Hand-over after the visit to a hospital pathology lab

They need a cold plate: the cooling module of a paraffin embedding centre. Technicians fill small metal moulds with wax and tissue at the dispenser, then set them on the plate until the wax is hard. Blocks now queue for a cold surface.

**What it must do**
- Hold 60 cassettes of 40 × 28 mm at once on an evenly cold surface (within 3 K), and take 60 fresh blocks an hour.
- Hold any set temperature from -5 to -10 °C. From a 22 °C start, the empty plate reaches -5 °C within 20 minutes.
- Stay dry outside in a room at 23 °C and 50% humidity.
- Take a hand leaning on the plate with 100 N, without lasting damage.

**Where it stands**
- Between the wax dispenser and a warming bath, which touch it on both sides. Its work surface must be level with the dispenser's, 82 mm above the bench.
- At most 530 mm wide. The bench is 750 mm deep against a wall, and that must cover the unit, its plug and any space it needs behind. A shelf hangs 400 mm above the bench.
- Two people carry it: 30 kg at most.

**Supply and safety**
- 230 V, 50 Hz, at most 200 W running. Their detachable cords end in IEC 60320 C13 connectors.
- Solvents are used in the room, so no flammable gas or liquid may be sealed inside.
- IEC 61010-1 applies. They check two things on arrival: at most 0.1 ohm from the inlet's earth to touchable metal, and no opening that passes a 12 mm finger.

**Daily use**
- Waxy gloves on the controls, wax drips and meltwater everywhere. It is cleaned with a plastic scraper, detergent and 70% ethanol.

**Volume:** 300 a year.

**Maker:** a laboratory-equipment firm with machining, sheet metal, plastics, refrigeration and electronics shops, and the usual outside moulders, casters, extruders, rubber and catalogue suppliers.

# The design

**How much cold, and from what**

I start with the heat. A block holds about 6 g of wax in a 35 g steel mould. Cooling it by 70 K gives up about 2.3 kJ from the wax and 1.2 kJ from the steel, so 60 blocks an hour make 60 × 3.5 kJ / 3600 s = 58 W. The open plate, 473 × 252 mm, takes in about 0.119 m² × 10 W/m²K × 32 K = 38 W from the room. With losses through the insulation I need roughly 100 W at -10 °C.

Thermoelectric modules would be silent and simple. At this lift, though, they return about 0.3 W of cooling per watt at best, so 100 W would take some 330 W. The limit is 200 W. A small hermetic compressor does it with 120 W, plus 20 W for a fan. I fill it with 70 g of R134a, because isobutane is flammable and ruled out.

**An 82 mm work surface beside a 162 mm compressor**

The compressor's shell alone is 162 mm high, so it can't go under a surface 82 mm above the bench. It goes into a tower behind the plate, next to the condenser. Both neighbours touch the sides, and air blown forward would cross warm wax and the user. The air therefore enters and leaves through the back. I allow 100 mm to the wall, and the plugged-in connector takes 47 mm of that.

The condenser is rated 250 W at 20 K, which matches 128 W of cooling plus 120 W from the compressor. It sits in a closed casing, sealed to the rear panel by a 4 mm foam gasket squeezed to 3 mm, so the fan draws room air and not the warm air inside. The air then passes the compressor and leaves at the far side of the panel.

**Even cold across the plate**

Users scrape the surface, so it is 1 mm stainless 304. Stainless conducts badly. With tubes 44 mm apart and 1500 W/m², it would be 1500 × 0.022² / (2 × 15 × 0.001) = 24 K warmer between them. I bond it to an 8 mm aluminium spreader, where the same sum gives 0.3 K.

The evaporator is one unbroken copper tube of 7.94 mm in ten runs. It lies half sunk in a milled groove 4 mm deep, and conductive epoxy fills the flanks. A thermistor slides into a bore midway between two runs.

The spreader is 425 × 204 mm. That holds 15 × 5 = 75 cassettes.

**Keeping the frost off the housing**

If the spreader reached the housing, only a 2 mm gap would separate cold aluminium from painted steel, and the edges would drip. I stop it 24 mm short all round and let only the thin stainless run on to the edge. A silicone bead fills the 2 mm gap outside it. The width follows: 425 + 2 × 24 + 2 × 2 + 2 × 1.5 = 480 mm.

Closed-cell polyurethane, 40 mm thick under the spreader, is foamed round the evaporator, the suction accumulator and the cold joints. Six phenolic posts of 14 mm carry the spreader. They are tapped from both ends, so no metal screw runs from the cold side to the floor. Water that still gets in leaves by three 6 mm drains.

**The circuit**

A capillary of 0.7 mm bore and about 3.05 m drops the pressure. I estimate that it passes 3.3 kg/h; at about 140 kJ/kg that is 128 W. Most of it is coiled against the condenser's stand. Part is soldered along the suction tube, where it warms the returning vapour. The 60 cm³ accumulator can hold the whole charge, about 52 cm³ as cold liquid, so liquid doesn't reach the compressor.

The compressor rocks on rubber grommets, so the discharge tube takes a long loop to the condenser. At a test pressure of 25 bar the widest tube, 7.94 × 0.75 mm, sees 2.5 × 6.44 / (2 × 0.75) = 11 MPa. The accumulator, 30 mm wide with a 1 mm wall, sees 2.5 × 28 / (2 × 1) = 35 MPa, which is near the yield of soft copper, so it has to be bought with a rating for that pressure.

**Sheet metal that opens from the right sides**

At 300 a year a moulded housing this large doesn't repay its tools. I use 1.5 mm steel, laser cut, bent, welded and powder coated, in four weldments: base, deck, console and hood. The deck slides on from the front after brazing and is screwed from below, through 10 mm holes in the floor. The hood slides 15 mm forward under two shoulder screws, and the rear panel then locks it. The panel is punched, because it is mostly repeated 6 mm slots.

The tubes are bent on a CNC bender and torch brazed. The spreader is milled, the posts are turned, and the foam is cast in a two-part fixture with 2° of draft.

Push buttons would give wax a gap to enter. I put six capacitive keys behind a closed 3 mm PET panel. Each electrode is a spring squeezed from 11 to 8 mm, so it stays against the panel. The compressor, fan, condenser, drier, accumulator, probe, feet and fused C14 inlet with its switch are bought.

**Order of assembly**

1. Weld and coat the four housings, and fit the feet, the condenser stand and the compressor to the base.
2. Braze the evaporator, accumulator, suction tube and capillary, and leak test them. Join them to the spreader and posts, foam them in and bond the plate on.
3. Set in the plate unit and the condenser, braze the last joints, test at 25 bar, evacuate and charge.
4. Fit the suction sleeve and fan, slide the deck on, then fit the inlet, earth leads and console.
5. Gun the silicone round the plate, then fit the hood and rear panel.

**Check against the visit**

- **60 cassettes:** met, 75 on the cooled area. Larger moulds of 50 × 35 mm fit only 48 times.
- **60 blocks an hour:** about 100 W needed against 128 W estimated; to be tested.
- **-5 to -10 °C, even within 3 K:** 0.3 K between tubes by the sum above. The difference along the evaporator and the set range are to be tested.
- **-5 °C in 20 minutes:** spreader and skin store about 2.2 kJ/K, so 27 K takes 59 kJ, or 8 minutes at 128 W before losses, after a restart delay of 5 minutes; to be tested.
- **Dry outside:** I estimate 14 to 16 °C at the housing's edges against a dew point of 12 °C. The margin is thin; to be tested.
- **100 N on the plate:** at the rim, 24 mm beyond the spreader and spread over 100 mm of edge, the bare skin sees 100 × 24 / (100 × 1² / 6) = 144 MPa, below the roughly 205 MPa at which 304 yields. The middle posts stand on 1.5 mm floor sheet between feet 444 mm apart, so the plate will give a little; lasting set is to be tested.
- **Plate height:** met, 82 mm.
- **Size:** met. It is 480 mm wide (limit 530) and 332 mm high (shelf at 400), and takes about 580 + 100 = 680 mm of the 750 mm bench with the wall gap.
- **Mass:** met, about 25 kg of the 30 allowed.
- **Power and cord:** met, about 150 W against at most 200, with a C14 inlet for their C13 cords.
- **No flammable gas or liquid inside:** met for the refrigerant with R134a. The foam's blowing agent isn't chosen yet; it must not be pentane, which would stay in the closed cells.
- **Earth:** the longest lead, 400 mm of 0.75 mm² to the hood, adds only 9 milliohm. The joints decide; to be tested against 0.1 ohm, as is the rest of IEC 61010-1.
- **Finger:** met. The vents are 6 mm wide and the largest open hole, in the floor, is 10 mm, too small for a 12 mm finger.
- **Wax and cleaning:** the keys have no moving parts, and the plate's edge is sealed. Stainless steel, silicone and PET withstand detergent and 70% ethanol. A plastic scraper doesn't harm the steel, but whether it lifts the soft silicone bead is to be tested. The housing's side edges lie 5 mm below the plate, so meltwater can run down between the units; a gutter there has yet to be drawn. How the keys answer to waxy gloves is to be tested. Xylene must stay off, because it swells the silicone.

Three more weak spots stay open. Intake and outlet share the rear panel, so some warm air may return, above all if the wall gap is blocked; the cooling must be measured with a wall behind, and a baffle put between the vents if it falls short. The evaporator can't be repaired once foamed in. Brushing the condenser means taking out eight panel screws. I have to ask the lab about these last two.

design.py (build123d, millimetres) builds the pieces and their assembly, and ends with product, the parts list, where each made piece names the folder of its shop programs. Its other words: bodies: what moves as one, the first standing still; joins: how the copies of a body hold; joints: a tree, each at 0 in the pose drawn; holds_by: the pair that keeps a setting, or hand, or load; loose: taken away before the rest moves; stops: copies that meet at the end of a range; followers: pushed along until they touch; springs: their two ends; order: each copy with the way it comes from, and how far; show: about six seconds of the product at work; carries: the load of its use; yearly: how many are made in a year; spec: the ratings, loads, sizes and flows of such a product; harnesses: wires and cables with their ends, holds and runs, cut to length; fills: oil, gas, sand, potting or vacuum in a vessel, not drawn. Part 1 of 2:

FILE: design.py
from math import cos, radians, sin, tan

from build123d import *


# Housing: four weldments of one sheet thickness (base, deck, console, hood), drawn on one side profile (y, z)
W, D, H = 480, 580, 332
T, CORNER_R = 1.5, 30
FLOOR_Z = 20  # fingers reach under the floor to carry it
DECK_Z, CHEEK_Z, PLATE_Z, SEAM_Z, HOOD_Z = 51, 77, 82, 116, 203
FACE_Y, LEAN = 323, 10  # the tower's face at the seam, and how far it leans back
BAND, BAND_R, BAND_END_R = 32, 68, 10  # the white and black band along each side
RAIL_Y, RAIL_Z, APRON_Y = 32, 77, 286
SEAM, LIP = 0.8, 18
LEDGE, LEDGE_X, ACCESS_D = 22, 228, 10  # inward flanges, their line of screws, and the holes that a driver reaches them by
FRONT_LEDGE, REAR_LEDGE, APRON_LEDGE = (40, 280), (366, 570), (337, 354)
NOTCH_W, NOTCH_Z, PANEL_W, PANEL_Z = 400, 277, 450, (102, 298)  # rear opening and its panel
SLOT_W, SLOT_L, SLOT_PITCH, SLOT_ROWS, INTAKE_SLOTS, OUTLET_SLOTS, OUTLET_X = 6, 30, (9, 36), 4, 17, 15, -132
KEYHOLE_Y, KEYHOLE_SLIDE, SHOULDER_D, SHOULDER_L = 376, 15, 5.5, 2  # DIN 923 M4
GUTTER_Y, GUTTER_Z, GUTTER_H = 374, HOOD_Z - 2, 10  # under the hood's lip
HOOD_GASKET_Y, HOOD_GASKET_L, HOOD_GASKET = 348, 468, (8, 3)
CLEAR = {3: 3.4, 4: 4.5, 5: 5.5, 6: 6.6}
CLINCH = {3: (4.2, 6.3, 1.5), 4: (5.4, 7.9, 2), 5: (6.4, 8.7, 2)}  # shank, body, height
SUNK_HEAD = 2.24  # ISO 10642, in screw diameters
INSIDE_Z = FLOOR_Z + T

# Cold plate: the spreader stops a RIM short of the housing, and the thin stainless between them is the thermal break
SKIN, SKIRT, GAP = 1, 10, 2
PLATE_W, PLATE_Y, PLATE_END = W - 2 * (T + GAP), RAIL_Y + GAP, 298
TAB_X, TAB_W, TAB_END = 40, 16, 344  # earth tab
SEAL_W, DRAIN_D = 5, 6
RIM, SPREADER_T = 24, 8
SPREADER_W, SPREADER_Y, SPREADER_END, SPREADER_Z = PLATE_W - 2 * RIM, PLATE_Y + RIM, APRON_Y - RIM, PLATE_Z - SKIN - SPREADER_T
FOAM_W, FOAM_T, FOAM_END, RIM_FOAM, FOAM_DRAFT = 430, 40, 322, 20, 2
HUMP_X, HUMP_Y, HUMP_Z = 22, (305, 330, 366), 102  # the foam round the accumulator
POST_D, POST_L, POST_BORE, POST_THREAD, POST_CHAMFER = 14, SPREADER_Z - INSIDE_Z, 3.3, 15, 0.5
PROBE_X, PROBE_D, PROBE_L, PROBE_HOLE, PROBE_DEPTH = 88, 3, 100, 3.1, 26

# Refrigerant circuit: 1/4 inch tube is brazed into 5/16 inch tube
TUBE_D, LINE_D, TUBE_WALL, TUBE_R, LINE_R, SOCKET = 7.94, 6.35, 0.75, 20, 12.5, 8
BORE = TUBE_D - 2 * TUBE_WALL
RUNS, RUN_PITCH, RUN_Y, GROOVE_D, GROOVE_DEPTH = 10, 44, (70, 250), 10, 4
FEED_X, FEED_Y, CROSS_Y = (RUNS - 1) * RUN_PITCH / 2, 282, 305  # where the capillary feeds the evaporator, and crosses to it
CAPILLARY_D, CAPILLARY_WALL, CAPILLARY_R, CAPILLARY_SOCKET = 2, 0.65, 10, 2.1  # 3 m of 0.7 bore pass about 3.3 kg/h
LOOP_X, LOOP_Z, LOOP_R, LOOP_PITCH, LOOPS, STRAP_W, STRAP_T = 60, 70, 25, 2.5, 13.5, 2.5, 1
BUSH_D, BUSH_HEAD = 8, 2
DRIER_X, DRIER_Z, DRIER_D, DRIER_L, LIQUID_Z = -14, 190, 19, 90, 222
ACCUMULATOR_X, ACCUMULATOR_Y, ACCUMULATOR_D, ACCUMULATOR_L = -168, 336, 30, 130
SUCTION_X, RISER_Y, SUCTION_Z, SLEEVE_D = 0, 400, 295, 26
FINS, FIN_T, FIN_PITCH, FIN_DEPTH, PASSES, OVERHANG = 60, 0.2, 2.8, 44, 6, 22
CORE_X, CORE_Y, CORE_Z = 22, 554, 197
CORE_L, CORE_H = (FINS - 1) * FIN_PITCH + FIN_T, PASSES * 2 * LINE_R
PASS_Z = [CORE_Z + (i - (PASSES - 1) / 2) * 2 * LINE_R for i in range(PASSES)]
MOUTH_X, FAN_X = CORE_X - 12, CORE_X + CORE_L / 2
CASE_T, CASE_FOOT, CASE_LIP, COWL_Y, DUCT_GASKET_T = 1, 16, 7, 503, 4
CASE_W, CASE_H, CASE_END = CORE_L + 2 * CASE_T, CORE_H + 2 * CASE_T, CORE_Y + FIN_DEPTH / 2 + CASE_T
STAND_Y, STAND_Z, STAND_FLANGE = 521, CORE_Z - CASE_H / 2, 40
FAN_S, FAN_T, FAN_PITCH, FAN_BORE, FAN_HUB, GUARD_WIRE = 120, 38, 105, 115, 64, 1.6
POT_X, POT_Y, POT_Z, POT_A, POT_B, POT_H = -100, 470, 38, 160, 136, 162
MOUNT_PITCH, GROMMET_SEAT, GROMMET_H, SPACER_H, MOUNT_T, MOUNT_HOLE = (170, 70), 15, 23, 24, 3, 16
STUB_Z, DISCHARGE_X, CHARGE_X = 185, -80, -130
SWING_X, SWING_Y, SWING_Z = -35, 410, 310  # a loop in the discharge tube lets the compressor rock on its grommets
BOX_X, BOX_Z, BOX = -8, 105, (40, 46, 50)  # the compressor's terminal box

# Controls, measured from the middle of the black band
FASCIA_T, FASCIA_H = 3, 87
PANEL_X, KEY_PANEL, INLAY_GAP = 159, (93, 60), 0.3
KEY_D, KEY_PITCH, KEY_ROW, DISPLAY_ROW, RING_W, ENGRAVED = 12, 17, -15, 16, 0.6, 0.3
KEYS = [(i * KEY_PITCH, KEY_ROW) for i in range(-2, 3)] + [(-2 * KEY_PITCH, DISPLAY_ROW)]
DISPLAY_X, DISPLAY, FILTER, DOTS, DOT_PITCH = 8, (65, 18, 7), (70, 23), (25, 7), 2.54
WINDOW, KEY_HOLE, END_FLANGE = (66, 19), 14, 54  # in the carrier
PCB, STANDOFF_D, STANDOFF_L = 1.6, 4.2, 8
CONTROL_BOARD, POWER_BOARD, POWER_X, BOARD_MARGIN = (114, 64), (110, 60), -120, 5
SPRING_D, SPRING_WIRE, SPRING_FREE = 8, 0.5, 11
INLET_X, INLET_Z, INLET_CUT, INLET_PITCH, FLANGE_T = -190, 76, (27.5, 47.5), 40, 3  # IEC 60320 C14
SOCKET_Y, ROCKER_Y, ROCKER_TILT = -13.5, 14, 9
FOOT_SEAT, RING_T, LOCK_T, PENNY_T, BLADE_X, BLADE_H = 5.6, 0.8, 0.5, 1.5, 8, 11  # foot, terminals and washers

# The inlet's switch, with depths from the rocker's pivot: in each pole a sprung plunger snaps over the ridge of a contact blade
POLES, POLE_X, SPADE = (-3.5, 3.5), 4, (0.8, 4.8)
WELL, WELL_DEPTH, POCKET, POCKET_DEPTH = (19.2, 13), 13, (2 * POLE_X - SPADE[0], 6), 19
STEM_W, STEM_L, ROCKER_W, TRUNNION_D, TRUNNION_SPAN, SWITCH_PLAY = 4.6, 12.5, 12.6, 1.2, 15.4, 0.1
PLUNGER_R, PLUNGER_L, PLUNGER_TRAVEL = 1.4, 7, 1
CLICK_WIRE, CLICK_COILS, CLICK_FREE, CLICK_FITTED = 0.35, 12, 10, 8
RIDGE_SLOPE, RIDGE_R, RIDGE_W, RIDGE_END = 20, 1.6, 3, 2
NOSE_ARM = (POCKET[0] / 2 - PLUNGER_R) / sin(radians(ROCKER_TILT))
RIDGE_DEPTH = (NOSE_ARM * cos(radians(ROCKER_TILT + RIDGE_SLOPE)) + PLUNGER_R) / cos(radians(RIDGE_SLOPE))
PLUNGER_DEPTH = NOSE_ARM + PLUNGER_R - PLUNGER_L


def face_y(z, behind=0):
    return FACE_Y + (z - SEAM_Z) * tan(radians(LEAN)) + behind / cos(radians(LEAN))


def places(axis, points):
    return [Location(Plane(p, z_dir=axis)) for p in points]


def behind(spots, depth):
    """The same axes, facing the other way from the far side of a stack."""
    return [p * Pos(0, 0, -depth) * Rot(180, 0, 0) for p in spots]


def locked(spots):
    """The same axes, on top of a toothed washer."""
    return [p * Pos(0, 0, LOCK_T) for p in spots]


def board_holes(size):
    return GridLocations(size[0] - 2 * BOARD_MARGIN, size[1] - 2 * BOARD_MARGIN, 2, 2).local_locations


UP, DOWN, LEFT, RIGHT, FRONT, BACK = (0, 0, 1), (0, 0, -1), (-1, 0, 0), (1, 0, 0), (0, -1, 0), (0, 1, 0)
MID_Z = (SEAM_Z + HOOD_Z) / 2
FACE = Plane((0, face_y(MID_Z), MID_Z), RIGHT, (0, -cos(radians(LEAN)), sin(radians(LEAN))))
KEYPAD = FACE.location * Pos(PANEL_X, 0, -FASCIA_T)
CONTROL = KEYPAD * Pos(0, 0, -STANDOFF_L) * Rot(0, 180, 0)
POWER = FACE.location * Pos(POWER_X, 0, -FASCIA_T - STANDOFF_L) * Rot(0, 180, 0)
FAN = Plane((FAN_X, COWL_Y - FAN_T, CORE_Z), LEFT, BACK).location
INLET = Plane((INLET_X, D, INLET_Z), UP, BACK).location
PIVOT = Pos(0, ROCKER_Y, FLANGE_T - 1)
ROCKER = INLET * PIVOT * Rot(0, -ROCKER_TILT, 0)
CONTACTS = [PIVOT * Pos(0, y) for y in POLES]
PLUNGERS = [ROCKER * Pos(0, y, -PLUNGER_DEPTH) for y in POLES]

# Screws, by the face under the head
FEET = places(DOWN, [(s * 222, y, FLOOR_Z) for s in (-1, 1) for y in (60, 535)])
POSTS = [(x * 4 * RUN_PITCH, y) for x in (-1, 0, 1) for y in (100, 220)]
POST_SCREWS = places(DOWN, [(x, y, FLOOR_Z) for x, y in POSTS])
SPREADER_SCREWS = places(UP, [(x, y, PLATE_Z - SKIN) for x, y in POSTS])
MOUNTS = [Pos(POT_X, POT_Y, INSIDE_Z) * p for p in GridLocations(*MOUNT_PITCH, 2, 2).local_locations]
DECK_SCREWS = places(DOWN, [(s * LEDGE_X, y, DECK_Z - T) for s in (-1, 1) for y in (85, 250)])
APRON_SCREWS = places(UP, [(s * LEDGE_X, 347, SEAM_Z + T) for s in (-1, 1)])
HOOD_PINS = places(UP, [(s * LEDGE_X, KEYHOLE_Y, SEAM_Z) for s in (-1, 1)])
PANEL_SCREWS = places(BACK, [(s * 212, D + T, z) for z, row in ((108, (-1, 0, 1)), (135, (-1, 1)), (288, (-1, 0, 1))) for s in row])
STAND_SCREWS = [p for way, y, z in ((DOWN, STAND_Y - 12, FLOOR_Z), (BACK, D, STAND_Z - 30)) for p in places(way, [(FAN_X + s * 70, y, z) for s in (-1, 1)])]
CONDENSER_SCREWS = places(UP, [(FAN_X + s * (CASE_W + CASE_FOOT) / 2, y, STAND_Z + CASE_T) for s in (-1, 1) for y in (533, 567)])
FAN_HOLES = GridLocations(FAN_PITCH, FAN_PITCH, 2, 2).local_locations
FAN_SCREWS = behind([FAN * p for p in FAN_HOLES], GUARD_WIRE)
FAN_EARTH = Pos(-41, -54)
INLET_SCREWS = [Pos(s * INLET_PITCH / 2, 0, FLANGE_T) for s in (-1, 1)]
STANDOFFS = [at * p * Pos(0, 0, -STANDOFF_L) for at, size in ((CONTROL, CONTROL_BOARD), (POWER, POWER_BOARD)) for p in board_holes(size)]
# Earth studs: supply, bonding point and plate; then both ends of the console's wire and of the hood's
STUDS = [Pos(-150, 540, FLOOR_Z), Pos(TAB_X, 420, FLOOR_Z), Pos(TAB_X, TAB_END - 10, PLATE_Z - SKIN),
         Pos(72, 346, SEAM_Z), Pos(105, 410, FLOOR_Z), *places(FRONT, [(-140, D, 85)]), Pos(-LEDGE_X, 545, SEAM_Z) * Rot(0, 0, 90)]
EARTH_WASHERS = [p * Pos(0, 0, t + rings * RING_T) for p, t, rings in zip(STUDS, (T, T, SKIN, T, T, T, T), (1, 2, 1, 1, 2, 1, 1))]
FAN_EARTH_WASHER = behind([FAN * FAN_EARTH], RING_T)[0]
TIES = [*[Plane((T - W / 2, y, 85), BACK, RIGHT).location for y in (490, 410)], *[Pos(x, y, INSIDE_Z) for x, y in ((-100, 385), (-40, 385), (70, 445))],
        *[FACE.location * Pos(x, 0, -FASCIA_T - T) * Rot(180, 0, 0) for x in (-25, 60)]]
DRAINS = [(x, 400, FLOOR_Z) for x in (-70, -10, 50)]  # where the floor sags lowest

# Sheet sections: corners (y, z, radius) of the outer face, with the metal on the left
APRON_Z, APRON_END = PLATE_Z + GAP + T, face_y(SEAM_Z, BAND - SEAM)
PAN = [(0, DECK_Z), (0, FLOOR_Z, CORNER_R), (D, FLOOR_Z, CORNER_R), (D, SEAM_Z)]
HOOD = [(D, SEAM_Z), (D, H, CORNER_R), (face_y(H), H, CORNER_R), (face_y(HOOD_Z), HOOD_Z, 2 * T), (face_y(HOOD_Z) + LIP, HOOD_Z)]
RAIL = [(RAIL_Y, PLATE_Z - SKIRT), (RAIL_Y, RAIL_Z + RAIL_Y * tan(radians(LEAN)), 2 * T), (0, RAIL_Z, CORNER_R), (0, DECK_Z)]
APRON = [(APRON_END, SEAM_Z), (FACE_Y, SEAM_Z, 2 * T), (face_y(APRON_Z), APRON_Z, CORNER_R), (APRON_Y, APRON_Z)]
CARRIER = [(GUTTER_Y, GUTTER_Z + GUTTER_H), (GUTTER_Y, GUTTER_Z, T), *[(face_y(z, FASCIA_T), z, 2 * T) for z in (GUTTER_Z, SEAM_Z)], (APRON_END, SEAM_Z)]
STAND = [(D - T, STAND_Z - STAND_FLANGE), (D - T, STAND_Z, 2 * T), (STAND_Y, STAND_Z, 2 * T), (STAND_Y, INSIDE_Z + T, T), (STAND_Y - LEDGE, INSIDE_Z + T)]
BAND_CORNER = (face_y(DECK_Z, BAND), DECK_Z, BAND_R)

# Tube centre lines, the way the refrigerant flows
RUN_X = [FEED_X - i * RUN_PITCH for i in range(RUNS)]
TURNS = [(x, RUN_Y[i % 2], SPREADER_Z) for i in range(RUNS - 1) for x in RUN_X[i:i + 2]]
EVAPORATOR = [(FEED_X, FEED_Y, SPREADER_Z), *TURNS, (-FEED_X, ACCUMULATOR_Y, SPREADER_Z), (ACCUMULATOR_X + SOCKET, ACCUMULATOR_Y, SPREADER_Z)]
SUCTION = [(ACCUMULATOR_X + ACCUMULATOR_L - SOCKET, ACCUMULATOR_Y, SPREADER_Z),
           *[(SUCTION_X, y, z) for y, z in ((ACCUMULATOR_Y, SPREADER_Z), (RISER_Y, SPREADER_Z), (RISER_Y, SUCTION_Z), (POT_Y, SUCTION_Z), (POT_Y, STUB_Z - SOCKET))]]
DISCHARGE = [(DISCHARGE_X, CORE_Y, STUB_Z - SOCKET), (DISCHARGE_X, CORE_Y, SWING_Z), (DISCHARGE_X, SWING_Y, SWING_Z), (SWING_X, SWING_Y, SWING_Z),
             (SWING_X, SWING_Y, PASS_Z[-1]), (SWING_X, CORE_Y, PASS_Z[-1]), (MOUTH_X + SOCKET, CORE_Y, PASS_Z[-1])]
HAIRPINS = [((CORE_X + CORE_L + OVERHANG, CORE_X - OVERHANG)[i % 2], CORE_Y, z) for i in range(PASSES - 1) for z in PASS_Z[i:i + 2]]
CONDENSER = [(MOUTH_X, CORE_Y, PASS_Z[0]), *HAIRPINS, (MOUTH_X, CORE_Y, PASS_Z[-1])][::-1]
DRIER_Y, LOOP_TOP = STAND_Y - CAPILLARY_D / 2, LOOP_Z + LOOPS * LOOP_PITCH
LIQUID = [(MOUTH_X + SOCKET, CORE_Y, PASS_Z[0]), *[(DRIER_X, y, z) for y, z in ((CORE_Y, PASS_Z[0]), (CORE_Y, LIQUID_Z), (DRIER_Y, LIQUID_Z), (DRIER_Y, DRIER_Z - SOCKET))]]
LIQUID_R = (CORE_Y - DRIER_Y) / 2
STRAP_Z = (LOOP_Z - (CAPILLARY_D + STRAP_T) / 2, LOOP_TOP - LOOP_PITCH / 2 + (CAPILLARY_D + STRAP_T) / 2)
CAPILLARY_IN = [(DRIER_X, DRIER_Y, DRIER_Z - DRIER_L + 2 * SOCKET), (DRIER_X, DRIER_Y, LOOP_Z), (LOOP_X, DRIER_Y, LOOP_Z)]
BESIDE_X, CLIMB_X, MEET_Z = SUCTION_X + (LINE_D + CAPILLARY_D) / 2, SUCTION_X + 3 * CAPILLARY_R, STUB_Z + 15
CAPILLARY_OUT = [*[(x, POT_Y, z) for x, z in ((LOOP_X, LOOP_TOP), (CLIMB_X, LOOP_TOP), (CLIMB_X, MEET_Z), (BESIDE_X, MEET_Z))],
                 *[(BESIDE_X, y, z) for _, y, z in SUCTION[4:1:-1]],  # soldered along the suction tube, it warms and dries the vapour in it
                 *[(x, y, SPREADER_Z) for x, y in ((BESIDE_X, CROSS_Y), (FEED_X, CROSS_Y), (FEED_X, FEED_Y - SOCKET - 4))]]
CAPILLARY_OUT_R = [CAPILLARY_R] * 3 + [TUBE_R] * 3 + [CAPILLARY_R] * 2
ACCUMULATOR = Plane((ACCUMULATOR_X, ACCUMULATOR_Y, SPREADER_Z), z_dir=RIGHT).location
BUSH = Plane((FEED_X, FEED_Y, SPREADER_Z), z_dir=BACK).location
PROBE = Plane((PROBE_X, SPREADER_END - PROBE_DEPTH, SPREADER_Z + SPREADER_T / 2), z_dir=BACK).location

LOW, HIGH = (Align.CENTER, Align.CENTER, Align.MIN), (Align.CENTER, Align.CENTER, Align.MAX)


def outline(corners):
    """A face through corners (u, v) or (u, v, radius)."""
    with BuildSketch() as sketch:
        Polygon(*[c[:2] for c in corners], align=None)
        for u, v, radius in (c for c in corners if c[2:]):
            fillet(sketch.vertices().sort_by_distance((u, v, 0))[0], radius)
    return sketch.sketch


def inset(corners, t=T):
    """The corners of a section's inner face."""
    ways = [(Vector(b[:2]) - Vector(a[:2])).normalized() for a, b in zip(corners, corners[1:])]
    inner = []
    for corner, a, b in zip(corners, ways[:1] + ways, ways + ways[-1:]):
        p = Vector(corner[:2]) + Vector(UP).cross(a + b) * t / (1 + a.dot(b))
        inner.append((p.X, p.Y, *[r - t if a.cross(b).Z > 0 else r + t for r in corner[2:]]))
    return inner


def section(corners, t=T):
    return outline(corners + inset(corners, t)[::-1])


def flange(corner, out, up, length, reach, angle=90, t=T, relief=False):
    """Bends a flange from the sheet being built; corner is the middle of the line where the outer faces meet."""
    plane = Plane(corner, out, Vector(out).cross(Vector(up)))
    root = 2 * t * tan(radians(angle / 2)) + t
    if relief:
        add(Solid.make_box(root, t, length + 2 * t, Plane(plane.from_local_coords((-root, 0, -length / 2 - t)), plane.x_dir, plane.z_dir)), mode=Mode.SUBTRACT)
    shape = section([(-root, 0), (0, 0, 2 * t), (reach * cos(radians(angle)), reach * sin(radians(angle)))], t)
    extrude((plane * shape).face(), amount=length / 2, both=True)


def ledge(span, z, out):
    flange((W / 2, sum(span) / 2, z), out, LEFT, span[1] - span[0], LEDGE, relief=True)


def pierce(spots, d):
    with Locations(*spots):
        Cylinder(d / 2, 12, mode=Mode.SUBTRACT)


def block(x0, x1, y0, y1, z0, z1):
    return Solid.make_box(x1 - x0, y1 - y0, z1 - z0, Plane((x0, y0, z0)))


def tube(path, d, wall=0):
    with BuildPart() as part:
        with BuildSketch(Plane(path @ 0, z_dir=path % 0)):
            Circle(d / 2)
            if wall:
                Circle(d / 2 - wall, mode=Mode.SUBTRACT)
        sweep(path=path)
    return part.part


def centre_line(points, radius=LINE_R):
    with BuildLine() as line:
        FilletPolyline(points, radius=radius)
    return line.wire()


def turned(steps, bore=0):
    """Cylinders (diameter, from z, to z) on one axis."""
    with BuildPart() as part:
        for d, z0, z1 in steps:
            with Locations((0, 0, z0)):
                Cylinder(d / 2, z1 - z0, align=LOW)
        if bore:
            Hole(bore / 2)
    return part.part


# Base
def make_floor_pan():
    with BuildPart() as pan:
        with BuildSketch(Plane.YZ):
            add(section(PAN))
        extrude(amount=W / 2, both=True)
        pierce(POST_SCREWS + STAND_SCREWS, CLEAR[4])
        pierce(FEET, CLINCH[5][0])
        pierce(MOUNTS, 6)
        pierce(PANEL_SCREWS[:3], CLINCH[4][0])
        pierce([INLET * p for p in INLET_SCREWS], CLINCH[3][0])
        pierce(STUDS[:2] + STUDS[4:6], 4)
        pierce([p * Pos(0, 0, DECK_Z - T - FLOOR_Z) for p in DECK_SCREWS], ACCESS_D)
        pierce(DRAINS, DRAIN_D)
        with Locations(INLET):
            Box(*INLET_CUT, 4 * T, mode=Mode.SUBTRACT)
    return pan.part


def make_base_side_right():
    with BuildPart() as side:
        with BuildSketch(Plane.YZ.offset(W / 2 - T)):
            add(outline([*inset(PAN), (face_y(SEAM_Z, BAND), SEAM_Z), BAND_CORNER]))
        extrude(amount=T)
        ledge(FRONT_LEDGE, DECK_Z, UP)
        ledge(REAR_LEDGE, SEAM_Z, UP)
        pierce(DECK_SCREWS[2:], CLEAR[4])
        pierce(HOOD_PINS[1:], 4.1)
    return side.part


def make_base_side_left():
    return mirror(make_base_side_right(), Plane.YZ)


# Deck
def make_front_rail():
    with BuildPart() as rail:
        with BuildSketch(Plane.YZ):
            add(section(RAIL))
        extrude(amount=W / 2 - T, both=True)
    return rail.part


def make_deck_cheek_right():
    top = SEAM_Z - T
    with BuildPart() as cheek:
        with BuildSketch(Plane.YZ.offset(W / 2 - T)):
            add(outline([BAND_CORNER, (face_y(top, BAND), top), *inset(APRON)[1:], (APRON_Y, CHEEK_Z), (RAIL_Y, CHEEK_Z), *RAIL[1:]]))
        extrude(amount=T)
        ledge(FRONT_LEDGE, DECK_Z, DOWN)
        ledge(APRON_LEDGE, top, UP)
        pierce(DECK_SCREWS[2:] + APRON_SCREWS[1:], CLINCH[4][0])
    return cheek.part


def make_deck_cheek_left():
    return mirror(make_deck_cheek_right(), Plane.YZ)


def make_apron():
    with BuildPart() as apron:
        with BuildSketch(Plane.YZ):
            add(section(APRON))
        extrude(amount=W / 2, both=True)
        pierce(APRON_SCREWS, CLEAR[4])
    return apron.part


# Hood
def make_hood():
    with BuildPart() as hood:
        with BuildSketch(Plane.YZ):
            add(section(HOOD))
        extrude(amount=W / 2, both=True)
        with BuildSketch(Plane.XZ.offset(-D)):
            with Locations((0, SEAM_Z)):
                RectangleRounded(NOTCH_W, 2 * (NOTCH_Z - SEAM_Z), 5)
        extrude(amount=T, mode=Mode.SUBTRACT)
        pierce(PANEL_SCREWS[3:], CLINCH[4][0])
    return hood.part


def make_hood_cheek_right():
    with BuildPart() as cheek:
        with BuildSketch(Plane.YZ.offset(W / 2 - T)):
            add(outline([*inset(HOOD), HOOD[-1], (face_y(HOOD_Z, BAND), HOOD_Z, BAND_END_R), (face_y(SEAM_Z, BAND), SEAM_Z)]))
        extrude(amount=T)
        ledge(REAR_LEDGE, SEAM_Z, DOWN)
        with BuildSketch(Plane((LEDGE_X, KEYHOLE_Y, SEAM_Z))):  # an open slot: the hood is set down, then pushed forward under the screw's head
            SlotCenterPoint((0, -KEYHOLE_SLIDE / 2), (0, 1), SHOULDER_D + 1)
            with Locations((0, REAR_LEDGE[0] - KEYHOLE_Y)):
                Rectangle(SHOULDER_D + 2, SHOULDER_D + 2, rotation=45)
        extrude(amount=T, mode=Mode.SUBTRACT)
    return cheek.part


def make_hood_cheek_left():
    with BuildPart() as cheek:
        add(make_hood_cheek_right().mirror(Plane.YZ))
        pierce(STUDS[6:], 4)
    return cheek.part


def make_rear_panel():  # air enters on the right, straight into the condenser, and leaves on the far left
    with BuildPart() as panel:
        with BuildSketch(Plane.XZ.offset(-D)):
            with Locations((0, sum(PANEL_Z) / 2)):
                Rectangle(PANEL_W, PANEL_Z[1] - PANEL_Z[0])
            for x, columns in ((OUTLET_X, OUTLET_SLOTS), (FAN_X, INTAKE_SLOTS)):
                with Locations((x, CORE_Z)), GridLocations(*SLOT_PITCH, columns, SLOT_ROWS):
                    SlotOverall(SLOT_L, SLOT_W, rotation=90, mode=Mode.SUBTRACT)
        extrude(amount=-T)
        pierce(PANEL_SCREWS, CLEAR[4])
    return panel.part


def make_duct_gasket():  # soft foam, squeezed a quarter by the rear panel, so that the condenser draws room air only
    with BuildPart() as gasket:
        with BuildSketch():
            Rectangle(CASE_W, CASE_H)
            Rectangle(CASE_W - 2 * CASE_LIP, CASE_H - 2 * CASE_LIP, mode=Mode.SUBTRACT)
        extrude(amount=DUCT_GASKET_T)
    return gasket.part


def make_hood_gasket():  # closed-cell EPDM sponge, squeezed a third by the hood's lip
    with BuildPart() as gasket:
        Box(HOOD_GASKET_L, *HOOD_GASKET, align=LOW)
    return gasket.part


# Fascia
def make_fascia_carrier():  # its top is a gutter that roofs the boards and drains at both ends
    half = W / 2 - FASCIA_T
    with BuildPart() as carrier:
        with BuildSketch(Plane.YZ):
            add(section(CARRIER))
        extrude(amount=half - 2 * T, both=True)
        for s in (-1, 1):
            flange(FACE.from_local_coords((s * half, 0, -FASCIA_T)), (s, 0, 0), -FACE.z_dir, END_FLANGE, LIP)
        with BuildSketch(Plane(KEYPAD)):  # the key panel and the display filter are bedded on the metal round these
            SlotCenterPoint(KEYS[2], KEYS[4], KEY_HOLE)
            with Locations(KEYS[5]):
                Circle(KEY_HOLE / 2)
            with Locations((DISPLAY_X, DISPLAY_ROW)):
                Rectangle(*WINDOW)
        extrude(amount=-T, mode=Mode.SUBTRACT)
        pierce(STANDOFFS, STANDOFF_D)
        pierce(STUDS[3:4], 4)
        pierce(APRON_SCREWS, CLEAR[4])
    return carrier.part


def make_fascia():
    with BuildPart() as fascia:
        with BuildSketch():
            Rectangle(W, FASCIA_H)
            with Locations((PANEL_X, 0)):
                Rectangle(KEY_PANEL[0] + 2 * INLAY_GAP, KEY_PANEL[1] + 2 * INLAY_GAP, mode=Mode.SUBTRACT)
        extrude(amount=FASCIA_T)
    return fascia.part


def make_fascia_end():
    top = HOOD_Z - SEAM
    with BuildPart() as end:
        with BuildSketch(Plane.YZ):
            add(outline([(face_y(SEAM_Z, FASCIA_T), SEAM_Z), (APRON_END, SEAM_Z), (face_y(top, BAND - SEAM), top, BAND_END_R), (face_y(top, FASCIA_T), top)]))
        extrude(amount=FASCIA_T)
    return end.part


def make_key_panel():
    with BuildPart() as panel:
        with BuildSketch():
            Rectangle(*KEY_PANEL)
            with Locations((DISPLAY_X, DISPLAY_ROW)):
                Rectangle(FILTER[0] + INLAY_GAP, FILTER[1] + INLAY_GAP, mode=Mode.SUBTRACT)
        extrude(amount=FASCIA_T)
        with BuildSketch(Plane.XY.offset(FASCIA_T)):  # a ring shows the finger where each key lies, engraved instead of printed
            with Locations(*KEYS):
                Circle(KEY_D / 2)
                Circle(KEY_D / 2 - RING_W, mode=Mode.SUBTRACT)
        extrude(amount=-ENGRAVED, mode=Mode.SUBTRACT)
    return panel.part


def make_display_filter():
    with BuildPart() as window:
        Box(*FILTER, FASCIA_T, align=LOW)
    return window.part


def make_led_display():  # five 5 x 7 matrices and their driver as one block
    with BuildPart() as display:
        Box(*DISPLAY, align=HIGH)
        with GridLocations(DOT_PITCH, DOT_PITCH, *DOTS):
            Box(1.8, 1.8, 0.3, align=HIGH, mode=Mode.SUBTRACT)
    return display.part


def make_key_spring():  # the key's electrode: soldered to its pad, pressing on the key panel
    return turned([(SPRING_D, 0, STANDOFF_L)], SPRING_D - 2 * SPRING_WIRE)


def bare_board(size):
    with BuildPart() as board:
        Box(*size, PCB, align=LOW)
        pierce(board_holes(size), 3.2)
    return board.part


def make_control_board():
    return bare_board(CONTROL_BOARD)


def make_power_board():
    return bare_board(POWER_BOARD)


# Cold plate
def make_cold_plate():
    start, half = PLATE_Y + 2 * SKIN, PLATE_W / 2 - 2 * SKIN
    with BuildPart() as plate:
        with BuildSketch(Plane.XY.offset(PLATE_Z - SKIN)):
            add(outline([(-half, start), (half, start), (half, PLATE_END), (TAB_X + TAB_W / 2, PLATE_END, 2), (TAB_X + TAB_W / 2, TAB_END, 4),
                         (TAB_X - TAB_W / 2, TAB_END, 4), (TAB_X - TAB_W / 2, PLATE_END, 2), (-half, PLATE_END)]))
        extrude(amount=SKIN)
        flange((0, PLATE_Y, PLATE_Z), FRONT, DOWN, 2 * half, SKIRT, t=SKIN)
        for s in (-1, 1):
            flange((s * PLATE_W / 2, (start + PLATE_END) / 2, PLATE_Z), (s, 0, 0), DOWN, PLATE_END - start, SKIRT, t=SKIN)
        pierce(STUDS[2:3], 4)
    return plate.part


def under_plate():
    return block(SKIN - PLATE_W / 2, PLATE_W / 2 - SKIN, PLATE_Y + SKIN, PLATE_END, PLATE_Z - SKIN - RIM_FOAM, PLATE_Z - SKIN)


def make_edge_seal():  # a bead gunned round the plate and under the apron, and smoothed flush with plate and cheeks
    half, low, end = W / 2 - T, PLATE_Z - SKIRT, APRON_Y + SEAL_W
    with BuildPart() as seal:
        for y0, y1, top in ((RAIL_Y, end, CHEEK_Z), (RAIL_Y - 2 * T, PLATE_Y + 2 * SKIN, PLATE_Z), (APRON_Y, end, PLATE_Z + GAP)):
            add(block(-half, half, y0, y1, low, top))
        extrude((Plane.YZ * outline(RAIL)).face(), amount=half, both=True, mode=Mode.SUBTRACT)
        add([make_cold_plate(), under_plate()], mode=Mode.SUBTRACT)
    return seal.part


def groove_line():
    ends = [(s * FEED_X, SPREADER_END + GROOVE_D, SPREADER_Z) for s in (1, -1)]
    return centre_line([ends[0], *TURNS, ends[1]], RUN_PITCH / 2)


def spreader_block():
    return block(-SPREADER_W / 2, SPREADER_W / 2, SPREADER_Y, SPREADER_END, SPREADER_Z, PLATE_Z - SKIN)


def make_spreader():  # the groove is wider than the tube, and epoxy fills its flanks
    with BuildPart() as spreader:
        add(spreader_block())
        add(Pos(0, 0, GROOVE_DEPTH - GROOVE_D / 2) * tube(groove_line(), GROOVE_D), mode=Mode.SUBTRACT)
        with Locations(*SPREADER_SCREWS):
            CounterSinkHole(CLEAR[4] / 2, SUNK_HEAD * 4 / 2, counter_sink_angle=90)
        add(PROBE * turned([(PROBE_HOLE, 0, PROBE_DEPTH)]), mode=Mode.SUBTRACT)
    return spreader.part


def foamed_in():
    """What stands in the fixture while the foam rises; the capillary with its solder."""
    return [spreader_block(), *[Pos(x, y, INSIDE_Z) * turned([(POST_D, 0, POST_L)]) for x, y in POSTS], tube(centre_line(EVAPORATOR, RUN_PITCH / 2), TUBE_D),
            ACCUMULATOR * shell(ACCUMULATOR_D, ACCUMULATOR_L, TUBE_D + 2.1, BORE + 2), tube(centre_line(SUCTION, TUBE_R), LINE_D),
            tube(centre_line(CAPILLARY_OUT[5:], CAPILLARY_OUT_R[5:]), CAPILLARY_D + 0.2), BUSH * turned([(BUSH_D, 0, BUSH_HEAD)])]


def foam_room():
    half, front, top = FOAM_W / 2, PLATE_Y + SKIN, PLATE_Z - SKIN
    with BuildPart() as room:
        with BuildSketch(Plane.XY.offset(SPREADER_Z)):
            Polygon((-half, front), (half, front), (half, FOAM_END), (HUMP_X, FOAM_END), (HUMP_X, HUMP_Y[2]), (-half, HUMP_Y[2]), align=None)
        extrude(amount=-FOAM_T, taper=FOAM_DRAFT)
        add([under_plate(), block(-half, half, front, FOAM_END, SPREADER_Z, top)])
        with BuildSketch(Plane.YZ.offset(-half)):
            Polygon((HUMP_Y[0], SPREADER_Z), (HUMP_Y[2], SPREADER_Z), (HUMP_Y[2], HUMP_Z), (HUMP_Y[1], HUMP_Z), (HUMP_Y[0], top), align=None)
        extrude(amount=half + HUMP_X)
        add(make_cold_plate(), mode=Mode.SUBTRACT)
    return room.part


def make_insulation():  # closed-cell polyurethane, foamed in a fixture round all that is cold; a core pin leaves the probe's way
    with BuildPart() as foam:
        add(foam_room())
        for insert in (*foamed_in(), PROBE * turned([(PROBE_HOLE, 0, PROBE_L)])):
            add(insert, mode=Mode.SUBTRACT)
    return foam.part


def make_post():  # tapped M4 at both ends, so that no screw reaches from the cold spreader to the floor
    with BuildPart() as post:
        Cylinder(POST_D / 2, POST_L, align=LOW)
        chamfer(post.edges().filter_by(GeomType.CIRCLE), POST_CHAMFER)
        with Locations(Pos(0, 0, POST_L), Rot(180, 0, 0)):
            CounterBoreHole(POST_BORE / 2, 4 / 2, POST_THREAD)
    return post.part


# Refrigerant circuit
def make_evaporator():
    return tube(centre_line(EVAPORATOR, RUN_PITCH / 2), TUBE_D, TUBE_WALL)


def make_discharge_tube():
    return tube(centre_line(DISCHARGE), LINE_D, TUBE_WALL)


def make_liquid_tube():
    return tube(centre_line(LIQUID, LIQUID_R), LINE_D, TUBE_WALL)


def make_suction_tube():
    return tube(centre_line(SUCTION, TUBE_R), LINE_D, TUBE_WALL)


def make_capillary():
    coil = Pos(LOOP_X, DRIER_Y - LOOP_R, LOOP_Z) * Rot(0, 0, 90) * Helix(LOOP_PITCH, LOOP_TOP - LOOP_Z, LOOP_R, lefthand=True)
    with BuildLine() as line:
        FilletPolyline(CAPILLARY_IN, radius=CAPILLARY_R)
        add(coil)
        FilletPolyline(CAPILLARY_OUT, radius=CAPILLARY_OUT_R)
    return tube(line.wire(), CAPILLARY_D, CAPILLARY_WALL)


def make_capillary_bush():
    return turned([(LINE_D, -SOCKET, 0), (BUSH_D, 0, BUSH_HEAD)], CAPILLARY_SOCKET)


def make_suction_sleeve():  # one length over both tubes, from the foam to the compressor; the capillary enters by its seam
    path = Pos(CAPILLARY_D / 2, 0, 0) * centre_line([(SUCTION_X, HUMP_Y[2], SPREADER_Z), *SUCTION[2:-1], (SUCTION_X, POT_Y, STUB_Z)], TUBE_R)
    with BuildPart() as sleeve:
        add(tube(path, SLEEVE_D, (SLEEVE_D - LINE_D - CAPILLARY_D - 0.05) / 2))
        add(tube(centre_line(CAPILLARY_OUT[2:5], CAPILLARY_R), CAPILLARY_D), mode=Mode.SUBTRACT)
    return sleeve.part


def make_condenser_stand():  # screwed to the floor and to the rear wall, which brace it both ways
    with BuildPart() as stand:
        with BuildSketch(Plane.YZ.offset(FAN_X)):
            add(section(STAND))
        extrude(amount=CASE_W / 2 + CASE_FOOT, both=True)
        pierce(STAND_SCREWS + CONDENSER_SCREWS, CLINCH[4][0])
        pierce(places(BACK, [(LOOP_X, STAND_Y, z) for z in STRAP_Z]), CLEAR[3])
    return stand.part


# Bought units
def make_fin_pack():
    with BuildPart() as pack:
        with Locations(*[(0, 0, i * FIN_PITCH) for i in range(FINS)]):
            Box(FIN_DEPTH, CORE_H, FIN_T, align=LOW)
        with GridLocations(1, 2 * LINE_R, 1, PASSES):  # each fin's collars reach the next fin
            Cylinder(TUBE_D / 2 + FIN_T, CORE_L, align=LOW)
            Hole(TUBE_D / 2)
    return pack.part


def make_condenser_coil():
    return tube(centre_line(CONDENSER), TUBE_D, TUBE_WALL)


def make_condenser_casing():  # end plates, covers and fan cowl, closed all round the fins
    with BuildPart() as casing:
        with BuildSketch(Plane(FAN).offset(FAN_T)):
            Rectangle(CASE_W, CASE_H)
        extrude(amount=CASE_END - COWL_Y)
        add(block(CORE_X, CORE_X + CORE_L, COWL_Y + CASE_T, CASE_END - CASE_T, CORE_Z - CORE_H / 2, CORE_Z + CORE_H / 2), mode=Mode.SUBTRACT)
        add(block(FAN_X - CASE_W / 2 - CASE_FOOT, FAN_X + CASE_W / 2 + CASE_FOOT, STAND_Y + 2 * T, CASE_END, STAND_Z, STAND_Z + CASE_T))
        with Locations((FAN_X, CASE_END, CORE_Z)):
            Box(CASE_W - 2 * CASE_LIP, 2 * CASE_T, CASE_H - 2 * CASE_LIP, mode=Mode.SUBTRACT)
        with Locations(*[FAN * p * Pos(0, 0, FAN_T + CASE_T) for p in FAN_HOLES]):
            Cylinder(8 / 2, 3, align=LOW)
        pierce([FAN * Pos(0, 0, FAN_T)], FAN_BORE)
        pierce([FAN * p * Pos(0, 0, FAN_T) for p in FAN_HOLES], 4)
        pierce(places(LEFT, [(x, CORE_Y, z) for x in (CORE_X, CORE_X + CORE_L) for z in PASS_Z]), TUBE_D)
        pierce(CONDENSER_SCREWS, CLEAR[4])
    return casing.part


def make_fan_guard():
    with BuildPart() as guard:
        with Locations(*FAN_HOLES):
            Cylinder(CLEAR[4] / 2 + GUARD_WIRE + 0.2, GUARD_WIRE, align=HIGH)
        with Locations((0, 0, -GUARD_WIRE / 2)), PolarLocations(0, 2, 45, 180):
            Box(FAN_PITCH * 2 ** 0.5, GUARD_WIRE, GUARD_WIRE)
        with Locations((0, 0, -1.3 * GUARD_WIRE)):
            for radius in range(16, 60, 8):
                Torus(radius, GUARD_WIRE / 2)
        pierce(FAN_HOLES, CLEAR[4])
    return guard.part


def make_compressor():
    with BuildPart() as compressor:
        with BuildSketch(Plane((POT_X, POT_Y, POT_Z))):
            Ellipse(POT_A / 2, POT_B / 2)
        extrude(amount=POT_H)
        fillet(compressor.edges().filter_by(GeomType.ELLIPSE), 30)
        with BuildSketch(Plane((POT_X, POT_Y, POT_Z + POT_H / 2))):  # the weld between the two shells
            Ellipse(POT_A / 2 + 3, POT_B / 2 + 3)
        extrude(amount=5)
        with BuildSketch(Plane((POT_X, POT_Y, INSIDE_Z + GROMMET_SEAT))):
            RectangleRounded(MOUNT_PITCH[0] + 30, MOUNT_PITCH[1] + 30, 15)
            with GridLocations(*MOUNT_PITCH, 2, 2):
                Circle(MOUNT_HOLE / 2, mode=Mode.SUBTRACT)
        extrude(amount=MOUNT_T)
        with Locations((BOX_X, POT_Y, BOX_Z)):
            Box(*BOX)
        for root, (x, y) in (((POT_X, POT_Y), (SUCTION_X, POT_Y)), ((DISCHARGE_X, POT_Y), (DISCHARGE_X, CORE_Y)), ((CHARGE_X, POT_Y), (CHARGE_X, CORE_Y))):
            add(tube(centre_line([(*root, STUB_Z - 30), (x, y, STUB_Z - 30), (x, y, STUB_Z)]), TUBE_D))
            with Locations((x, y, STUB_Z)):
                Cylinder(BORE / 2, 2 * SOCKET, align=HIGH, mode=Mode.SUBTRACT)
    return compressor.part


def make_grommet():
    return turned([(26, 0, GROMMET_SEAT), (MOUNT_HOLE, GROMMET_SEAT, GROMMET_SEAT + MOUNT_T), (19, GROMMET_SEAT + MOUNT_T, GROMMET_H)], 9)


def make_grommet_sleeve():  # it takes the nut's load down to the floor, and leaves the rubber free
    return turned([(9, 0, SPACER_H)], CLEAR[6])


def shell(d, length, inlet, outlet):
    """The solid of a copper shell whose ends are spun down to two necks."""
    with BuildPart() as part:
        with BuildSketch(Plane.XZ):
            Polygon((0, 0), (inlet / 2, 0), (inlet / 2, 11), (d / 2, 21), (d / 2, length - 21), (outlet / 2, length - 11), (outlet / 2, length), (0, length), align=None)
        revolve(axis=Axis.Z)
    return part.part


def vessel(d, length, inlet, outlet):
    with BuildPart() as part:
        add(shell(d, length, inlet + 2, outlet + 2))
        add(shell(d - 2, length, inlet, outlet), mode=Mode.SUBTRACT)
    return part.part


def make_drier():
    return vessel(DRIER_D, DRIER_L, BORE, CAPILLARY_SOCKET)


def make_accumulator():  # it holds the whole charge; its pick-up tube, which draws vapour from the top and oil through a bleed hole, is left out
    return vessel(ACCUMULATOR_D, ACCUMULATOR_L, TUBE_D + 0.1, BORE)


def make_service_valve():  # 1/4 SAE: the circuit is purged, evacuated and charged through it, and then capped
    with BuildPart() as valve:
        add(turned([(LINE_D, 0, 60), (11, 60, 72), (13, 72, 84)]))
        Cylinder(LINE_D / 2 - TUBE_WALL, 60, align=LOW, mode=Mode.SUBTRACT)
    return valve.part


def make_fan_frame():
    with BuildPart() as frame:
        with BuildSketch(Plane.XY, Plane.XY.offset(FAN_T - 5)):
            RectangleRounded(FAN_S, FAN_S, 6)
        extrude(amount=5)
        Cylinder(FAN_S / 2 - 0.2, FAN_T, align=LOW)
        Hole(FAN_BORE / 2)
        Cylinder(FAN_HUB / 2, 5, align=LOW)
        with PolarLocations((FAN_BORE + FAN_HUB) / 4, 3, -90):
            Box((FAN_BORE - FAN_HUB) / 2 + 2, 5, 5, align=LOW)
        with Locations(*FAN_HOLES):
            Cylinder(8 / 2, FAN_T, align=LOW)
            Hole(4.3 / 2)
        pierce([FAN_EARTH], 4)
    return frame.part


def make_fan_rotor():
    with BuildPart() as rotor:
        with Locations((0, 0, 21.5)):
            with PolarLocations(43, 5):
                Box(26, 40, 1.5, rotation=(40, 0, 0))
            Cylinder(FAN_BORE / 2 - 1.5, 32, mode=Mode.INTERSECT)
            Cylinder(FAN_HUB / 2, 32)
    return rotor.part


INLET_PINS = [(-7, SOCKET_Y - 2), (7, SOCKET_Y - 2), (0, SOCKET_Y + 2)]  # live, neutral, earth
SWITCH_TABS = [(x, ROCKER_Y + y) for x in (-POLE_X, POLE_X) for y in POLES]  # live and neutral of the blades, then of the fixed contacts
SOCKET_DEPTH, BODY_DEPTH, TAB_L, CONNECTOR_L = 16.5, 24, 8, 44
TIP_DEPTH = PIVOT.position.Z + BODY_DEPTH + TAB_L


def c14_outline(less=0):
    return outline([(s * (x - less), SOCKET_Y + y - less * (1 if y > 0 else -1)) for s in (1, -1) for x, y in ((12.3, -8.3), (12.3, 3.3), (7.3, 8.3))[::s]])


def make_mains_inlet():
    strips = [p * strip for strip in (make_contact_blade(), make_fixed_contact()) for p in CONTACTS]
    with BuildPart() as inlet:
        with BuildSketch():
            RectangleRounded(31, 51.5, 2)
            with GridLocations(INLET_PITCH, 1, 2, 1):
                Circle(5)
            make_hull()
        extrude(amount=FLANGE_T)
        with BuildSketch():
            RectangleRounded(INLET_CUT[0] - 0.4, INLET_CUT[1] - 0.4, 2.3)
        extrude(amount=-BODY_DEPTH)
        with BuildSketch(Plane.XY.offset(FLANGE_T)):
            add(c14_outline())
        extrude(amount=-SOCKET_DEPTH, mode=Mode.SUBTRACT)
        for (x, y), length in zip(INLET_PINS, (12.5, 12.5, 15.5)):  # earth meets first
            with Locations((x, y, FLANGE_T - SOCKET_DEPTH)):
                Box(2, 4, length, align=LOW)
        with Locations(*[(x, y, -BODY_DEPTH) for x, y in INLET_PINS]):
            Box(*SPADE, TAB_L, align=HIGH)
        with Locations(PIVOT):
            Box(*WELL, 2 * WELL_DEPTH, mode=Mode.SUBTRACT)
            Cylinder((TRUNNION_D + SWITCH_PLAY) / 2, TRUNNION_SPAN + 2 * SWITCH_PLAY, rotation=(90, 0, 0), mode=Mode.SUBTRACT)
        with Locations(*CONTACTS):  # a pocket for each pole; its end wall stops the plunger at off
            Box(*POCKET, POCKET_DEPTH, align=HIGH, mode=Mode.SUBTRACT)
        add(strips, mode=Mode.SUBTRACT)
        with Locations(*INLET_SCREWS):
            CounterSinkHole(CLEAR[3] / 2, SUNK_HEAD * 3 / 2, counter_sink_angle=90)
        with BuildSketch(Plane.XY.offset(FLANGE_T)):  # the fuse drawer
            Rectangle(24, 8)
            Rectangle(23, 7, mode=Mode.SUBTRACT)
        extrude(amount=-1.5, mode=Mode.SUBTRACT)
    return inlet.part

def make_rocker():
    with BuildPart() as rocker:
        with BuildSketch(Plane.XZ):
            Polygon((-8.8, 3.2), (0, 1.8), (8.8, 3.2), (8.2, -3), (-8.2, -3), align=None)
        extrude(amount=ROCKER_W / 2, both=True)
        Box(STEM_W, ROCKER_W, STEM_L, align=HIGH)
        Cylinder(TRUNNION_D / 2, TRUNNION_SPAN, rotation=(90, 0, 0))
        with Locations(*[(0, y, CLICK_FITTED - PLUNGER_DEPTH) for y in POLES]):
            Cylinder(PLUNGER_R + SWITCH_PLAY / 2, STEM_L, align=HIGH, mode=Mode.SUBTRACT)
    return rocker.part


def make_rocker_plunger():  # the moving contact, silver plated and greased: at on it bridges blade and fixed contact
    with BuildPart() as plunger:
        Cylinder(PLUNGER_R, PLUNGER_L - PLUNGER_R, align=HIGH)
        with Locations((0, 0, PLUNGER_R - PLUNGER_L)):
            Sphere(PLUNGER_R)
    return plunger.part


def make_rocker_spring():
    return turned([(2 * PLUNGER_R, 0, CLICK_FITTED)], 2 * (PLUNGER_R - CLICK_WIRE))


def make_contact_blade():  # one silver plated strip with its supply tab
    leg, fall = POLE_X + SPADE[0] / 2, tan(radians(RIDGE_SLOPE))
    with BuildPart() as blade:
        with BuildSketch(Plane.XZ):
            add(section([(RIDGE_END, -RIDGE_DEPTH - RIDGE_END * fall), (0, -RIDGE_DEPTH, RIDGE_R), (-leg, -RIDGE_DEPTH - leg * fall, RIDGE_R), (-leg, -TIP_DEPTH)], SPADE[0]))
        extrude(amount=RIDGE_W / 2, both=True)
        with Locations((-POLE_X, 0, -TIP_DEPTH)):
            Box(*SPADE, TIP_DEPTH - POCKET_DEPTH, align=LOW)
    return blade.part


def make_fixed_contact():  # one silver plated strip with its load tab
    with BuildPart() as contact:
        with Locations((POLE_X, 0, -TIP_DEPTH)):
            Box(*SPADE, TIP_DEPTH - WELL_DEPTH, align=LOW)
    return contact.part


def make_cord_connector():  # IEC 60320 C13
    with BuildPart() as plug:
        with BuildSketch(Plane.XY.offset(FLANGE_T - SOCKET_DEPTH)):
            add(c14_outline(0.3))
        extrude(amount=SOCKET_DEPTH + 1)
        with BuildSketch(Plane((0, SOCKET_Y, FLANGE_T + 1))):
            RectangleRounded(25, 17, 3)
        extrude(amount=28)
        with Locations((0, SOCKET_Y, FLANGE_T + CONNECTOR_L)):
            Cone(6.5, 4.5, 15, align=HIGH)
        with Locations(*[(x, y, FLANGE_T - SOCKET_DEPTH) for x, y in INLET_PINS]):
            Box(2.2, 4.4, 16, align=LOW, mode=Mode.SUBTRACT)
    return plug.part


def make_foot():
    with BuildPart() as foot:
        Cone(21 / 2, 25 / 2, FLOOR_Z, align=HIGH)
        fillet(foot.edges().group_by(Axis.Z)[0], 1.5)
        with Locations(Plane((0, 0, -FLOOR_Z), z_dir=DOWN)):
            CounterBoreHole(5.3 / 2, 11 / 2, FLOOR_Z - FOOT_SEAT)
        add(make_foot_washer(), mode=Mode.SUBTRACT)
    return foot.part


def make_foot_washer():
    return turned([(12.6, -FOOT_SEAT, 1 - FOOT_SEAT)], 5.3)


def make_screw(d, length, head, high, dome=0.3):
    with BuildPart() as screw:
        Cylinder(head / 2, high, align=LOW)
        fillet(screw.edges().group_by(Axis.Z)[-1], dome)
        with BuildSketch(Plane.XY.offset(high)):
            RegularPolygon(0.36 * d, 6)
        extrude(amount=-0.6 * high, mode=Mode.SUBTRACT)
        Cylinder(d / 2, length, align=HIGH)
    return screw.part


def make_sunk_screw(d, length):
    head = SUNK_HEAD * d
    with BuildPart() as screw:
        Cone(d / 2, head / 2, (head - d) / 2, align=HIGH)
        Cylinder(d / 2, length, align=HIGH)
        with BuildSketch():
            RegularPolygon(0.36 * d, 6)
        extrude(amount=-0.4 * d, mode=Mode.SUBTRACT)
    return screw.part


def make_keyhole_screw():
    with BuildPart() as screw:
        add(turned([(4, -6, 0), (SHOULDER_D, 0, SHOULDER_L), (8.5, SHOULDER_L, SHOULDER_L + 2.4)]))
        with Locations((0, 0, SHOULDER_L + 2.4)):
            Box(9, 1, 1.2, align=HIGH, mode=Mode.SUBTRACT)
    return screw.part


def make_earth_tab():
    with BuildPart() as tab:
        Cylinder(8 / 2, RING_T, align=LOW)
        add([block(0, BLADE_X, -6.3 / 2, 6.3 / 2, 0, RING_T), block(BLADE_X - RING_T / 2, BLADE_X + RING_T / 2, -6.3 / 2, 6.3 / 2, 0, BLADE_H)])
        Hole(4.3 / 2)
    return tab.part


def make_clinch_nut(d):
    shank, body, high = CLINCH[d]
    return turned([(shank, -0.9, 0), (body, 0, high)], d)


def make_lock_washer():
    with BuildPart() as washer:
        Cylinder(8 / 2, LOCK_T, align=LOW)
        Hole(4.3 / 2)
        with PolarLocations(4, 11):
            Box(2, 0.5, LOCK_T, align=LOW, mode=Mode.SUBTRACT)
    return washer.part


def make_hex_nut(d=4, flats=7, high=3.2):
    with BuildPart() as nut:
        with BuildSketch():
            RegularPolygon(flats / 2, 6, major_radius=False)
        extrude(amount=high)
        Hole(d / 2)
    return nut.part


def make_coil_tie():  # draws the capillary's coil against the condenser's stand
    wide, high = CAPILLARY_D + T, STRAP_Z[1] - STRAP_Z[0] - STRAP_T
    with BuildPart() as tie:
        Box(wide + 2 * STRAP_T, STRAP_W, high + 2 * STRAP_T)
        with Locations((wide / 2 + 2.5, 0, 0)):
            Box(5, 4.7, 3.6)
        Box(wide, STRAP_W, high, mode=Mode.SUBTRACT)
    return tie.part


def make_tie_mount():
    with BuildPart() as mount:
        Box(19, 19, 2, align=LOW)
        Box(9, 7, 4.5, align=LOW)
        with Locations((0, 0, 2)):
            Box(4, 7, 1.4, align=LOW, mode=Mode.SUBTRACT)
    return mount.part


def copies(name, *numbers):
    """Copies 1 to n, or m to n."""
    return [f"{name}-{i}" for i in range(numbers[0] if numbers[1:] else 1, numbers[-1] + 1)]


def put(names, way=UP, travel=40, **more):
    return {"put": names.split(",") if isinstance(names, str) else names, "from": list(way), "travel": travel, **more}


def group(name, *steps):
    return {"group": name, "steps": steps}


def fastened(name, numbers, way=UP, travel=40):
    """Lock washers, then the screws on them."""
    return [put(copies(f"{name} {kind}", *numbers), way, travel) for kind in ("washer", "screw")]


def earthed(stud, *path):
    return [{"put": [f"Earth {kind}-{stud}"], "path": path} for kind in ("washer", "nut")]


def made(name, material, finish, **more):
    return {name: {"folder": name.lower().replace(" ", "_"), "material": material, "finish": finish, **more}}


def bought(name, what, material=None, finish=None, grams=None, **more):
    return {name: {"bought": what, **({"material": material, "finish": finish, "grams": grams} if material else {}), **more}}


def m4(male, place, z0, z1):
    return {"male": male, "d": 4, "pitch": 0.7, "from": at(place, 0, 0, z0), "to": at(place, 0, 0, z1)}


def at(place, *point):
    return [round(v, 2) for v in (place * Pos(*point)).position]


def tabs(**pins):
    """Flat receptacles on the tabs of the mains inlet."""
    tips = {name: at(INLET, *xy, -BODY_DEPTH - TAB_L) for name, xy in pins.items()}
    return {"on": "Mains inlet-1", "by": "spade 4.8", "at": [sum(v) / len(v) for v in zip(*tips.values())], "out": FRONT, "row": RIGHT, "pins": tips}


def ring(stud, out, layer=1):
    washer = EARTH_WASHERS[stud - 1]
    return {"on": f"Earth stud-{stud}", "by": "ring M4", "at": at(washer, 0, 0, -layer * RING_T), "out": out, "row": tuple(Plane(washer).z_dir)}


def ties(*numbers):
    return {f"t{n}": {"tie": f"Tie mount-{n}", "at": at(TIES[n - 1], 0, 0, 7.5), "along": tuple(Plane(TIES[n - 1]).x_dir)} for n in numbers}


if __name__ == "__main__":
    button, nut, board_screw = make_screw(4, 8, 7.6, 2.2, 1.8), make_clinch_nut(4), make_screw(3, 6, 5.6, 2.4, 1.2)
    foot, foot_washer, foot_screw, foot_nut = make_foot(), make_foot_washer(), make_screw(5, 12, 9.5, 3.7, 2), make_clinch_nut(5)
    grommet, sleeve, washer = make_grommet(), make_grommet_sleeve(), turned([(20, 0, PENNY_T)], 6.4)
    mount_stud, mount_nut, inlet_screw, inlet_nut = turned([(6, 0, 35)]), make_hex_nut(6, 10, 7), make_sunk_screw(3, 10), make_clinch_nut(3)
